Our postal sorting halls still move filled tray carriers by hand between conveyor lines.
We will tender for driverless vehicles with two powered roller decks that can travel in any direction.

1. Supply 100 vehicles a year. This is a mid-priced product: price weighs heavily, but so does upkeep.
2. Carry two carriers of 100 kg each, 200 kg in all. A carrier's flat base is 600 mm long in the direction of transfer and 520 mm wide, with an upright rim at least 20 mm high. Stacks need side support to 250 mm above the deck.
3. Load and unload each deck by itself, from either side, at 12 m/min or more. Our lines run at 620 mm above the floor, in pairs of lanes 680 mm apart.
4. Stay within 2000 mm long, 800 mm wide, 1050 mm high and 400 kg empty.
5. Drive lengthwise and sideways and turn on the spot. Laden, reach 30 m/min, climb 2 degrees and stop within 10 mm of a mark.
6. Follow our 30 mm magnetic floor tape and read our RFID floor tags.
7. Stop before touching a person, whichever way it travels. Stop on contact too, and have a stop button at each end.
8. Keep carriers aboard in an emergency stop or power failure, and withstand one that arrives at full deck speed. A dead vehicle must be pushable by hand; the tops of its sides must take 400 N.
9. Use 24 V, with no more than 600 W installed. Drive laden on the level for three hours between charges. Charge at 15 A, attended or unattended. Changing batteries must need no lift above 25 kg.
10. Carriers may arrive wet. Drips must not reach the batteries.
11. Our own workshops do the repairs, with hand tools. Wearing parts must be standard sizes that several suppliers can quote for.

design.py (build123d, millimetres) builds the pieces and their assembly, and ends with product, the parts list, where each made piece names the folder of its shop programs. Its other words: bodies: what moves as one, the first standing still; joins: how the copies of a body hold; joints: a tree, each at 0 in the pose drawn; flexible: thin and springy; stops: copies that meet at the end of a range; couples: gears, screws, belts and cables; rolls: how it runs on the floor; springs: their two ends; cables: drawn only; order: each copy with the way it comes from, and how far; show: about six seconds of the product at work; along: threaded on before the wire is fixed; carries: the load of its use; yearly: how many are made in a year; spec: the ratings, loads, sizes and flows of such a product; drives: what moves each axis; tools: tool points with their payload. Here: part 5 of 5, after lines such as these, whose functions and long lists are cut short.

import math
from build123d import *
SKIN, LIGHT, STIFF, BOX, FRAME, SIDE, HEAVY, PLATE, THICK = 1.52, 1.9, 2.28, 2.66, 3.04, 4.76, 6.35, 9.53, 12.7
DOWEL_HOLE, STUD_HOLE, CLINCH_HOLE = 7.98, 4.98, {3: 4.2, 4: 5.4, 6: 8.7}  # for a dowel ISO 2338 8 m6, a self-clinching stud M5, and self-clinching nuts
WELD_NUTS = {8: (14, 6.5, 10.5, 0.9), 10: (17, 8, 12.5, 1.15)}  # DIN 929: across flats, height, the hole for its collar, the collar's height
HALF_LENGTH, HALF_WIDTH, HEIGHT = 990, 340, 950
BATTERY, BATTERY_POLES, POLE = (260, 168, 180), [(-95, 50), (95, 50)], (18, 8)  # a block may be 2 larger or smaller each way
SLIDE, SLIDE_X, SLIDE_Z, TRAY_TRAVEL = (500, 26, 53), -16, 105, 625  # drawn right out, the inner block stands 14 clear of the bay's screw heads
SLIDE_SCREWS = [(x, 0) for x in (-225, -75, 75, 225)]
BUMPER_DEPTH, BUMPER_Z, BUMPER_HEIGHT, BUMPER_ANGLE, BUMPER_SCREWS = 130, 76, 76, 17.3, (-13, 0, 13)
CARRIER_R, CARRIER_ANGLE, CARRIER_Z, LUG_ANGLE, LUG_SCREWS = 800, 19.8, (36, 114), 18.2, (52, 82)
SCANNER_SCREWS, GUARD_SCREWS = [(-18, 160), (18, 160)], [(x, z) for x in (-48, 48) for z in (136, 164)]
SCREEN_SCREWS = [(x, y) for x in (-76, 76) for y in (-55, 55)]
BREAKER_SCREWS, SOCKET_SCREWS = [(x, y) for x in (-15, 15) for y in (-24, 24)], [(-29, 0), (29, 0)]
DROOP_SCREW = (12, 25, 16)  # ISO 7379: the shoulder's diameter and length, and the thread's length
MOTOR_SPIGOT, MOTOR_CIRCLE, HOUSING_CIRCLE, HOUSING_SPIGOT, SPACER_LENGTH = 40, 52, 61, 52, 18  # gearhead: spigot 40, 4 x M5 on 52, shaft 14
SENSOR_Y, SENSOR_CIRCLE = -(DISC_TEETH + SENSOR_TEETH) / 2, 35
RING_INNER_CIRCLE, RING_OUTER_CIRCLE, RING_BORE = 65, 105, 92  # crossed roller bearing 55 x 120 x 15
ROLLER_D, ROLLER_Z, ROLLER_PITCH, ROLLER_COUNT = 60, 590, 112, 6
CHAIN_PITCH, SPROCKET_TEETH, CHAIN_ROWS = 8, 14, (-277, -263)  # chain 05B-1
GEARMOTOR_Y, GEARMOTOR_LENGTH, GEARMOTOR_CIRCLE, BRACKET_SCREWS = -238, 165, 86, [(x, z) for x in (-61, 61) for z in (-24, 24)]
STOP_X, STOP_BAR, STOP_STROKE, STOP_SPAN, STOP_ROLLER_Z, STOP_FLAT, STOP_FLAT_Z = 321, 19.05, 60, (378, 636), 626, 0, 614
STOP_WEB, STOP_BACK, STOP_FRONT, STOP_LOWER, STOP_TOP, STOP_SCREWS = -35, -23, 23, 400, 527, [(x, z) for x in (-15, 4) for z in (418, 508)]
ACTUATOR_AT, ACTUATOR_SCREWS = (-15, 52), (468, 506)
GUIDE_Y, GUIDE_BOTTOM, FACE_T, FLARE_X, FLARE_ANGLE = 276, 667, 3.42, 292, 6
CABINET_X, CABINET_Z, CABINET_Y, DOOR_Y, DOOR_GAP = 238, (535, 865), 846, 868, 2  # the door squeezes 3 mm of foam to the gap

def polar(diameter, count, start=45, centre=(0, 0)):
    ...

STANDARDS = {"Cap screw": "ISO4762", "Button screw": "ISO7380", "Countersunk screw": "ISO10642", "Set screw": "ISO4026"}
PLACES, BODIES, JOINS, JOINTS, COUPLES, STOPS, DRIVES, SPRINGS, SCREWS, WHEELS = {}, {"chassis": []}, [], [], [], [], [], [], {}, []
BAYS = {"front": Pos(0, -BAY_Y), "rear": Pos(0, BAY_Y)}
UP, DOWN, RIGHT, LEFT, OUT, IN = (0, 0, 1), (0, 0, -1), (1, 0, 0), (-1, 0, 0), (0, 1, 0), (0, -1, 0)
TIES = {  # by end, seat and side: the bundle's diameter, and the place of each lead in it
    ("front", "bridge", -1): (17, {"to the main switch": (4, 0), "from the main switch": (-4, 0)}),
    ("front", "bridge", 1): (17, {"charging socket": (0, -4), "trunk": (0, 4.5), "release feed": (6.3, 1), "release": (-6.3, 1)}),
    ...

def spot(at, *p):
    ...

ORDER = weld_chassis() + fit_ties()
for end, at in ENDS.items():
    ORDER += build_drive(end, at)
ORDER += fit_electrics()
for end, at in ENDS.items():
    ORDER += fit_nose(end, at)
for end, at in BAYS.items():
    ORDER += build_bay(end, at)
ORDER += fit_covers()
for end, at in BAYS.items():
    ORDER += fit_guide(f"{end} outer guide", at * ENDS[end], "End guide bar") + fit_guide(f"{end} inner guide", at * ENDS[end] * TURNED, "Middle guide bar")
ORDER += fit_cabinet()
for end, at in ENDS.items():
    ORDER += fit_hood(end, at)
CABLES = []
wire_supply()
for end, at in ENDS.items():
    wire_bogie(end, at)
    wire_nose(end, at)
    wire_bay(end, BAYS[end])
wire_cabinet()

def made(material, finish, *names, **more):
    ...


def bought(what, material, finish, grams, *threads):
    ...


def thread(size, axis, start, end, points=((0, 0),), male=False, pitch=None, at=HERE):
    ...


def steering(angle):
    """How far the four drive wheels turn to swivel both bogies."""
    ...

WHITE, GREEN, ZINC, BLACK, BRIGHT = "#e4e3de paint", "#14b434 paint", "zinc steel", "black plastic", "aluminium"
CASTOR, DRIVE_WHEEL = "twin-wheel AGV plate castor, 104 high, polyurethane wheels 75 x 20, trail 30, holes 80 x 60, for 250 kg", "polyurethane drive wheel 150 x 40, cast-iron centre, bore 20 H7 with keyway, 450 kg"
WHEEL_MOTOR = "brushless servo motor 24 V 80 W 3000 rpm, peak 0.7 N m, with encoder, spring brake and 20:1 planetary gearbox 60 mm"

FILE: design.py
ROLLER_MOTOR, ACTUATOR = "brushless motor 24 V 40 W 3000 rpm with Hall sensors, spring brake 0.3 N m and 40:1 gearbox 80 mm", "electric linear actuator 24 V 12 W, 70 N, 60 mm/s, stroke 60, self-locking, with end switches"
SWIVEL, ANGLE_SENSOR = "sealed crossed roller bearing RU85, bore 55, 120 x 15, with bolt holes", "multi-turn absolute encoder 41 mm, 24 V, CANopen, shaft 6"
STOP_BUTTON, SCREEN_UNIT = "mushroom emergency stop switch for a 22 mm hole, turn to release, two opening contacts 24 V 3 A", "touchscreen 5.6 inch, 24 V 5 W"
BATTERY_CONNECTOR = "two-pole battery connector 80 A, keyed wall socket and latching plug"
TRAY_SLIDE = f"over-extension ball slide {SLIDE[2]} x {SLIDE[1]} x {SLIDE[0]}, travel {TRAY_TRAVEL}, 80 kg a pair, locked in and out by a lever"
P_CLIP = "P-clip 20 mm, band 12 wide, rubber-lined steel, M5"
WHEEL_BEARING = "ball bearing 6204-2RS 20 x 47 x 14"
HINGE, LOCK, ROLLER_BEARING = "die-cast cabinet hinge 40 x 38, 180 degrees", "quarter-turn cam lock 19 x 20, cam 22", "ball bearing R8-2RS 12.7 x 28.575 x 7.94"

product = {
    "name": "Omnidirectional roller conveyor AGV",
    "yearly": 100,
    "pieces": {
        **made("mild steel S235", WHITE, "Hatch side plate", "Charging side plate", "Battery box", "Bridge", "Castor beam", "Nose wall", "Shelf", "Bumper lug", "Bumper carrier", "Hatch tab",
               "Battery hatch", "Scanner plate", "Scanner guard", "Drive bulkhead", "Sensor bulkhead", "Base rail", "Sill rail", "Portal", "Horn", "Tie bar",
               "Gusset", "Stop upright", "Box sill", "Port curb", "Plain curb"),
        **made("mild steel S235", GREEN, "Hood lug"),
        **made("steel DC01", WHITE, "Side cover", "Middle cover", "Front right corner", "Front left corner", "Rear left corner", "Rear right corner", "Front cover", "Rear cover", "Cabinet", "Cabinet rim", "Cabinet door"),
        **made("steel DC01", GREEN, "Control hood", "Rear hood"),
        **made("steel DC01", ZINC, "Battery tray", "Battery strap", "Mounting plate", "Chain guard", "Axle spacer", "Box lid", "Chain pan"),
        **made("mild steel S235", ZINC, "Swing arm", "Bogie yoke", "Motor bracket", "Stop bracket", "Stop arm", "Roller tube", "Drive hub", "Idler hub", "Tray keeper", "Tray prop", "Lead bracket"),
        **made("free-cutting steel 11SMnPb30", ZINC, "Spring post", "Inner spacer", "Outer spacer", "Axle sleeve"),
        **made("steel C45", "blackened steel", "Wheel shaft", "Swivel post", "Rocker pin"),
        **made("alloy steel 42CrMo4", "blackened steel", "Wheel gear", "Motor pinion"),
        **made("hardened shaft steel", "ground steel", "Cross shaft", "Roller axle"),
        **made("aluminium 6061-T6", BRIGHT, "Pivot block", "Bogie apron", "Bogie cheek", "Bearing housing", "Entry block", "End guide bar", "Middle guide bar", "Riser", "Roller spacer", "Rib foot", "Rib"),
        **made("aluminium 6061-T6", WHITE, "Guide frame"),
        **made("aluminium 5052-H32", WHITE, "Guide face", "Guide back"),
        **made("aluminium 5052-H32", "dark grey paint", "Pan"),
        **made("alloy steel 42CrMo4", "chrome", "Stop pin"),
        **made("brass C360", "brass", "Sensor pinion"),
        **made("copper", "copper", "Charging plate"),
        **made("acetal (POM)", BLACK, "Charging block", "Swivel bush"),
        "Roller lagging": bought("PVC sleeve 5 thick for conveyor rollers of 50, cut to 537", "PVC", "grey rubber", 575),
        **made("spring steel", "blackened steel", "Spring"),
        **made("FR4", "green", "Conveyor board"),
        **made("PETG", BLACK, "Gear cover"),
        **{piece: {"bought": f"{STANDARDS[kind]} M{size}x{length}"} for piece, (kind, size, length) in SCREWS.items()},
        "Countersunk screw M6x20": {"bought": "ISO10642 M6x20", "finish": WHITE},  # their heads are touched in with the chassis' paint
        "Dowel": {"bought": "ISO2338 8x20"},
        **{f"Clinch nut M{size}": {"bought": f"CLINCH M{size}"} for size in CLINCH_HOLE},
        **{f"Lock nut M{size}": {"bought": f"ISO7040 M{size}"} for size in (5, 8)},
        "Tray stud": {"bought": "STUD M5x12"},
        "Washer M5": {"bought": "ISO7089 M5"},
        "Wave washer": {"bought": "DIN137 M5"},
        "P-clip band": bought(P_CLIP, ZINC, ZINC, 7.7),
        "P-clip liner": {**bought(P_CLIP, "rubber", "black rubber", 2.1), "flexible": True},
        "Slide inner rail": bought(TRAY_SLIDE, ZINC, ZINC, 1350, thread(5, "y", 0, 7, SLIDE_SCREWS)),
        "Slide outer rail": bought(TRAY_SLIDE, ZINC, ZINC, 850, thread(5, "y", SLIDE[1], SLIDE[1] - 6.5, SLIDE_SCREWS)),
        "Castor nut": bought("hexagon weld nut DIN929 M8", "steel", "steel", 5, thread(8, "z", -WELD_NUTS[8][3], WELD_NUTS[8][1])),
        "Standoff": {"bought": "STANDOFF M3x10"},
        "Weld nut": bought("hexagon weld nut DIN929 M10", "steel", "steel", 10, thread(10, "z", -WELD_NUTS[10][3], WELD_NUTS[10][1])),
        "Pivot bearing": bought("spherical plain bearing GEZ19, PTFE lined, 19.05 x 31.75 x 16.66", "bearing steel", "ground steel", 56),
        "Droop screw": bought("shoulder screw 12 x 25, M10, ISO 7379, 12.9", "alloy steel", "blackened steel", 48, thread(10, "z", 0, -DROOP_SCREW[2], male=True)),
        "Shaft washer": bought("large or penny washer ISO7093 M8, 24 x 2, zinc steel", "steel", ZINC, 6),
        "Wheel washer": bought("shaft end washer 6.6 x 30 x 3", "steel", ZINC, 16),
        "Lock washer": bought("wedge-locking washer pair M6, 6.5 x 10.8 x 1.8", "steel", ZINC, 1),
        "Wheel key": bought("parallel key DIN6885 A 6 x 6 x 45, steel C45", "steel", "steel", 12),
        "Wheel bearing outer ring": bought(WHEEL_BEARING, "bearing steel", "ground steel", 68),
        "Wheel bearing inner ring": bought(WHEEL_BEARING, "bearing steel", "ground steel", 38),
        "Roller bearing outer ring": bought(ROLLER_BEARING, "bearing steel", "ground steel", 12),
        "Roller bearing inner ring": bought(ROLLER_BEARING, "bearing steel", "ground steel", 6),
        "Swivel bearing outer ring": bought(SWIVEL, "bearing steel", "ground steel", 631),
        "Swivel bearing inner ring": bought(SWIVEL, "bearing steel", "ground steel", 369, thread(5, "z", 15, 0, polar(RING_INNER_CIRCLE, 8, 22.5))),
        "Castor plate": bought(CASTOR, ZINC, ZINC, 295),
        "Castor fork": bought(CASTOR, ZINC, ZINC, 560),
        "Castor wheel": bought(CASTOR, "polyurethane", "grey", 150),
        "Wheel centre": bought(DRIVE_WHEEL, "cast iron", "dark grey paint", 1900),
        "Wheel tread": bought(DRIVE_WHEEL, "polyurethane", "#d8641e plastic", 240),
        "Wheel motor": bought(WHEEL_MOTOR, "aluminium and steel", "black paint", 2100, thread(5, "z", 0, -10, polar(MOTOR_CIRCLE, 4))),
        "Wheel motor shaft": bought(WHEEL_MOTOR, "steel", "steel", 70),
        "Angle sensor": bought(ANGLE_SENSOR, "aluminium", "black paint", 110, thread(3, "z", 0, 6, polar(SENSOR_CIRCLE, 3, -90))),
        "Angle sensor shaft": bought(ANGLE_SENSOR, "stainless steel", "steel", 6),
        "Tape sensor": bought("magnetic tape guide sensor, 16 points, 24 V 1 W", "aluminium", "black paint", 150),
        "Battery": bought("sealed lead-acid battery 12 V 60 Ah", "ABS", "dark grey plastic", 19000, thread(6, "z", BATTERY[2] + POLE[1], BATTERY[2] - 1, BATTERY_POLES)),
        "Pole fuse": bought("bolt-on battery pole fuse 80 A 58 V", "ceramic and copper", "light grey plastic", 9),
        "Fuse washer": bought("insulating shoulder washer for M6, 14 x 1.5, sleeve 9.8 x 6", "epoxy glass laminate", "green plastic", 1),
        "Cable bush": bought("push-in cable bush for a 20 mm hole, bore 12", "PA6", BLACK, 1),
        "Pole cover": bought("push-on insulating cap for a battery pole of 18", "rubber", "black rubber", 9),
        "Battery pad": bought("self-adhesive EPDM foam pad 50 x 16 x 10", "foam", "black rubber", 1),
        "Tray handle": bought("flat strap handle 160 x 22 with a steel core, for 50 kg", "steel and PVC", BLACK, 55),
        "Servo driver": bought("two-axis servo driver 24 V, 2 x 15 A peak, with inrush limiter, safe torque off, brake outputs and a brake release input", "aluminium", "black paint", 550),
        "Motion controller": bought("vehicle motion controller 24 V 6 W, CAN and RS-485", "aluminium", "grey paint", 600),
        "Radio": bought("Wi-Fi client 24 V 3 W", "aluminium", "grey paint", 130),
        "Contactor": bought("two-pole DC contactor 24 V 100 A with a mirror contact, coil 8 W", "PA6", BLACK, 380),
        "Fuse box": bought("covered fuse box 32 V with a negative bus: two fuses of 30 A, two of 20 A, one of 15 A, two of 5 A", "PA6", BLACK, 380),
        "Battery socket": bought(BATTERY_CONNECTOR, "PC", "red plastic", 60),
        "Battery plug": bought(BATTERY_CONNECTOR, "PC", "red plastic", 35),
        "Safety relay": bought("programmable two-channel safety relay 24 V 3 W, one circuit with manual and one with automatic reset", "PC", "yellow plastic", 220),
        "Converter": bought("isolated DC converter 24 V to 24 V 60 W", "aluminium", BRIGHT, 190),
        "Marker reader": bought("RFID floor marker reader 24 V 2 W", "PBT", "blue plastic", 220),
        "Junction box": bought("sensor and actuator junction box, 12 ports, 24 V", "PBT", "grey plastic", 210),
        "Roller driver": bought("brushless motor driver 24 V 5 A with speed loop, PWM speed input, braking and a brake output", "aluminium", "black paint", 220),
        "Loom gland": bought("split cable gland M50 x 1.5 with a gripping insert for several cables", "PC", "grey plastic", 45, thread(50, "z", 0, -10, male=True, pitch=1.5)),
        "Gland nut": bought("panel nut M50x1.5", "PA6", "grey plastic", 8, thread(50, "z", 0, 6, pitch=1.5)),
        "Door seal": bought("self-adhesive EPDM foam seal 10 x 3, as a frame", "foam", "light grey rubber", 8),
        "Bay grommet": bought("rubber grommet for a 50 mm hole, 50 x 44, 3 mm panel", "rubber", "black rubber", 7),
        "Curb grommet": bought("rubber grommet 20 x 14 for 3 mm sheet", "rubber", "black rubber", 2),
        "Lead grommet": bought("rubber grommet 14 x 8 for 3 mm sheet", "rubber", "black rubber", 1),
        **{f"Cable tie {bundle}": bought("nylon cable tie with an eye for an M4 screw, 3.6 wide, 150 long", "PA66", BLACK, 0.8) for bundle, _ in TIES.values()},
        "Cable duct": bought("slotted cable duct 40 x 40 with its lid, 360 long", "PVC", "grey plastic", 100),
        "Cover grommet": bought("rubber grommet for a 50 mm hole, 50 x 44, 1.5 mm panel", "rubber", "black rubber", 6),
        "Spare grommet": bought("rubber grommet for a 25 mm hole, 25 x 19, 1.5 mm panel", "rubber", "black rubber", 3),
        "Safety edge": bought("pressure-sensitive foam bumper 76 x 130, 490 long at its back, on a curved rail", "foam", "black rubber", 1200,
                              *[thread(5, "y", CARRIER_R, CARRIER_R + 12, at=Rot(0, 0, a)) for a in BUMPER_SCREWS]),
        "Scanner": bought("obstacle scanner, 3 m, with switchable warning and stop fields, 24 V 4 W", "PC", BLACK, 260, thread(4, "y", 0, 8, SCANNER_SCREWS)),
        "Sounder": bought("warning sounder 24 V 2 W", "ABS", BLACK, 30, thread(4, "y", 0, 6.5, [(-24, 0), (24, 0)])),
        "Aerial": bought("flat Wi-Fi aerial 2.4 GHz", "ABS", BLACK, 25, thread(4, "y", 0, 6.5, [(-24, 0), (24, 0)])),
        "Lamp": bought("LED marker lamp 24 V 1 W", "PC", "#f4f4f0 plastic", 18, thread(12, "z", 0, -12, male=True, pitch=1)),
        "Lamp nut": bought("panel nut M12x1", "brass", "nickel", 3, thread(12, "z", 0, 4, pitch=1)),
        "Touchscreen": bought(SCREEN_UNIT, "ABS", BLACK, 380, thread(3, "z", 0, 5.2, SCREEN_SCREWS)),
        "Touchscreen glass": bought(SCREEN_UNIT, "glass", "#8f9aa6 plastic", 24),
        "Stop button body": bought(STOP_BUTTON, "PA6", "chrome", 16, thread(22, "z", 0, -13, male=True, pitch=1.5)),
        "Stop button head": bought(STOP_BUTTON, "PC", "#d0141e plastic", 14),
        "Stop button contacts": bought(STOP_BUTTON, "PA6", BLACK, 30, thread(22, "z", 0, 11, pitch=1.5)),
        "Breaker": bought("toggle circuit breaker 63 A 32 V DC, the main switch", "PBT", "light grey plastic", 110, thread(3, "z", 0, -7, BREAKER_SCREWS)),
        "Start button": bought("push button 19 mm, momentary, 24 V 2 A", "stainless steel", "#f0f0ea plastic", 20, thread(19, "z", 0, -20, male=True, pitch=1)),
        "Reset button": bought("push button 19 mm, momentary, yellow, 24 V 2 A", "stainless steel", "#e0c020 plastic", 20, thread(19, "z", 0, -20, male=True, pitch=1)),
        "Key switch": bought("key switch 19 mm, three positions, 24 V 2 A", "zinc", "chrome", 35, thread(19, "z", 0, -20, male=True, pitch=1)),
        "Brake socket": bought("circular panel socket GX20, 2 poles, with a screw cap", "zinc", "chrome", 30, thread(20, "z", 0, -10, male=True, pitch=1)),
        "Button nut": bought("panel nut M19x1", "brass", "nickel", 5, thread(19, "z", 0, 4, pitch=1)),
        "Charging socket": bought("flange charging socket 30 A with shrouded poles, a pilot contact and a screw cap", "zinc", "chrome", 90),
        "Roller motor": bought(ROLLER_MOTOR, "aluminium and steel", "grey paint", 2450, thread(5, "z", 0, -12, polar(GEARMOTOR_CIRCLE, 4))),
        "Roller motor shaft": bought(ROLLER_MOTOR, "steel", "steel", 75),
        "Motor sprocket": bought("sprocket 05B-1, 14 teeth, bore 15, keyway 5", "steel C45", "steel", 50, thread(4, "x", 13, 9.8, [(0, GEARMOTOR_Y - CHAIN_ROWS[1] - 10)])),
        "Double sprocket": bought("press-in roller sprocket head for two chains 05B-1, 14 teeth, spigot 32 h6", "steel C45", "steel", 130),
        "Chain": bought("roller chain 05B-1, simplex, 42 pitches", "steel", "grey steel", 60),
        "Stop actuator": bought(ACTUATOR, "aluminium", BRIGHT, 260, thread(4, "x", STOP_WEB + SIDE, STOP_WEB + SIDE + 6, [(ACTUATOR_AT[1], z) for z in ACTUATOR_SCREWS])),
        "Stop actuator rod": bought(ACTUATOR, "stainless steel", "chrome", 45, thread(6, "z", 0, 14)),
        "Flanged bush": bought("flanged composite bush 19.05 x 22.225 x 12.7, flange 28.6", "mild steel strip with sintered bronze and PTFE lining", "tin-plated steel", 13),
        "Stop roller": bought("needle-bearing stud roller 19 x 11, short M8 stud, 4600 N static", "bearing steel", "chrome", 25, thread(8, "z", 0, -9, male=True)),
        "Guide roller": bought("stud roller 30 x 9 on a sealed 2RS ball bearing, M8 stud", "bearing steel", "chrome", 52, thread(8, "z", -12, -27, male=True)),
        "Docking link": bought("serial optical data link, RS-485 with a bus address, 24 V 2 W", "PC", "#f0f0ea plastic", 70),
        "Docking eye": bought("photoelectric sensor, diffuse, 24 V 0.5 W", "PBT", "grey plastic", 20),
        "Load sensor": bought("photoelectric sensor, background suppressing, 24 V 0.5 W", "PBT", "#1e3a34 plastic", 25),
        "Hinge frame leaf": bought(HINGE, "zinc", "#3c3c3e paint", 30),
        "Hinge door leaf": bought(HINGE, "zinc", "#3c3c3e paint", 28),
        "Lock barrel": bought(LOCK, "zinc", "chrome", 28, thread(19, "z", 0, -20, male=True, pitch=1)),
        "Lock nut": bought("panel nut M19x1", "brass", "nickel", 5, thread(19, "z", 0, 4, pitch=1)),
        "Lock plug": bought(LOCK, "zinc", "chrome", 18, thread(4, "z", CABINET_Y - SKIN - 0.2 - DOOR_Y, -15)),
        "Lock cam": bought("lock cam 22, steel", "steel", ZINC, 7),
        "Large socket": bought("circular flange socket, size 28, 35 poles, 5 A a pole", "zinc", "chrome", 50, thread(28, "z", 6, 16, male=True, pitch=1.5)),
        "Large plug": bought("circular cable plug, size 28, 35 poles, 5 A a pole", "zinc", "grey steel", 85, thread(28, "z", 6, 16, pitch=1.5)),
        "Socket cap": bought("screw cap for a circular socket, size 28", "PA6", BLACK, 12, thread(28, "z", 6, 16, pitch=1.5)),
        "Black plug": bought("circular cable plug GX20 in plastic, 14 poles, 5 A", "PA6", BLACK, 18, thread(20, "z", 6, 16, pitch=1)),
        "Small socket": bought("circular panel socket GX20, 14 poles, 5 A", "zinc", "chrome", 20, thread(20, "z", 6, 16, male=True, pitch=1), thread(20, "z", 0, -10, male=True, pitch=1)),
        "Small socket nut": bought("panel nut M20x1", "brass", "nickel", 5, thread(20, "z", 0, 4, pitch=1)),
        "Small plug": bought("circular cable plug GX20, 14 poles, 5 A", "zinc", "chrome", 35, thread(20, "z", 6, 16, pitch=1)),
        "Loom wrap": bought("spiral cable wrap for bundles of 20, cut to 130", "HDPE", "light grey plastic", 9),
        "DIN rail": bought("DIN rail 35 x 7.5, 300 long", "steel", ZINC, 100),
        "Terminal row": bought("row of 20 clip-on terminals 4 mm2 with end clamps", "PA6", "grey plastic", 190),
        "Relay": bought("clip-on relay 24 V 10 A with socket", "PA6", "blue plastic", 70),
    },
    "bodies": BODIES,
    "joins": JOINS,
    "joints": JOINTS,
    "stops": STOPS,
    "couples": COUPLES,
    "springs": SPRINGS,
    "drives": DRIVES,
    "tools": [{"on": f"Roller axle-{k * ROLLER_COUNT + 3}", "at": spot(bay, 0, 0, ROLLER_Z + ROLLER_D / 2), "payload_kg": 100} for k, bay in enumerate(BAYS.values())],
    "rolls": {"along": [0, -1, 0], "wheels": WHEELS},
    "carries": [{"on": [f"Roller lagging-{k + 1}" for k in range(2 * ROLLER_COUNT)], "newtons": 2000}],
    # Rails. Battery: two 12 V 60 Ah blocks in series, 24 V, with an 80 A fuse on the plus pole, through the plug behind the hatch to the fuse box, whose negative bus takes every return.
    #   The plus goes out to the 63 A main switch and back, then through two contactors in series to the drive fuses: all single cores of 16 mm2, for 30 A rated and 73 A peak.
    #   Charging, 15 A behind a 20 A fuse each, in 2.5 mm2 or more: the side plates, which are dead until the controller closes the charging contactor,
    #   or the hood's shrouded socket, whose pilot contact keeps the drives off while the charger is plugged in.
    # Drive rail: 24 V behind the two contactors: two servo drivers (30 A fuses, 4 mm2; 2 x 5 A rated, 2 x 15 A peak each), and the cabinet (13.5 A peak; 15 A fuse, 2.5 mm2,
    #   four 5 A poles of the large plug each way) with its two relays and the conveyor board, which has its own 4 A fuse and makes its own 5 V.
    # Logic rail: ahead of the contactors, 5 A fuse, then the converter's 24 V 2.5 A: controller, safety relay, radio, guidance sensors, scanners, touchscreen and lamps.
    # Brake release: ahead of the contactors, 5 A fuse, 1.2 A, in red leads of its own: from the fuse box to the key, back to the front driver's release input, and on to the rear driver's;
    #   the drivers' minus returns it. The key's third position takes the torque off and feeds the four wheel brakes, whatever the controller and the stop circuit do;
    #   the wheels then turn back through their gears, and the vehicle can be pushed clear.
    #   With flat batteries a 24 V pack in the brake socket feeds the same contact of the key. The feed's second core is its minus, and a diode in the feed keeps its current from the batteries.
    # Leads that serve a unit with both poles or with signals are drawn as one cable, and their own plugs and lugs are left out
    # Each wheel motor with its brake and encoder: one orange cable to its bogie's servo driver, which has the brake outputs.
    # Tape sensors and angle encoder: one grey CAN lead each to that driver, whose bus cable goes to the controller. Marker reader and radio: the controller.
    # Scanners, safety edges, stop buttons, lamps, sounders, buttons, key, pilot contact and touchscreen: a lead to the nose's junction box, and its trunk to the controller,
    #   whose terminals pass the safety channels on to the safety relay.
    # Emergency stop: stop buttons and safety edges, in two channels. The relay takes the drivers' torque off and drops both contactors, which cuts wheels, rollers and load stops
    #   and lets the brakes of wheels and rollers close. The yellow button resets it, but only if both mirror contacts report their contactor open.
    # Protective stop: the scanners, whose fields follow direction, speed and docking. The warning field slows the vehicle; the stop field makes it brake under control, then takes
    #   the torque off in two channels. The contactors stay in, the conveyors work on, and the vehicle drives on by itself 2 s after the field is clear.
    # Each roller motor with its Hall sensors and brake (0.25 A): one cable through the large plug to its 5 A driver in the cabinet, which opens the brake only while the rollers run.
    #   The board sets the speed: 14 m/min, and 3 m/min for the last 170 mm, from the far load sensor to the stop. Should that sensor miss the load,
    #   the board slows the rollers by the Hall pulses counted since the near one. The far large socket is for service, under a cap.
    # Load stops (0.5 A each), load sensors, docking eyes and docking links (RS-485): one lead each to the bay's junction box, and its trunk through a small plug to the conveyor board.
    "cables": CABLES,
    "order": ORDER,
    "show": [{"move": {"roll": 500}, "seconds": 1.5},
             {"move": {"front bogie": 90, "rear bogie": 90, **steering(90)}, "seconds": 1.5},
             {"move": {"front right stop": STOP_STROKE, "rear right stop": STOP_STROKE}, "seconds": 1},
             {"move": {"front roller motor": 900, "rear roller motor": 900}, "seconds": 2, "steady": True},
             {"move": {"front right stop": 0, "rear right stop": 0, "front bogie": 0, "rear bogie": 0, **steering(0)}, "seconds": 1.5}],
    "spec": {"size": [2 * HALF_WIDTH, 2 * HALF_LENGTH, HEIGHT], "grams": 300000, "volts": 24, "watts": 600,
             # The blow of 100 kg on a stop at the full 14 m/min, should the rollers fail to slow down. A hand can push the vehicle by a guide.
             "loads": [{"on": "Stop pin-1", "newtons": 2900, "way": list(RIGHT), "at": spot(BAYS["front"], STOP_X, 0, STOP_ROLLER_Z)},
                       {"on": "Guide face-3", "newtons": 400, "way": list(OUT), "at": spot(BAYS["rear"], 0, GUIDE_Y, HEIGHT - 20)}]},
}
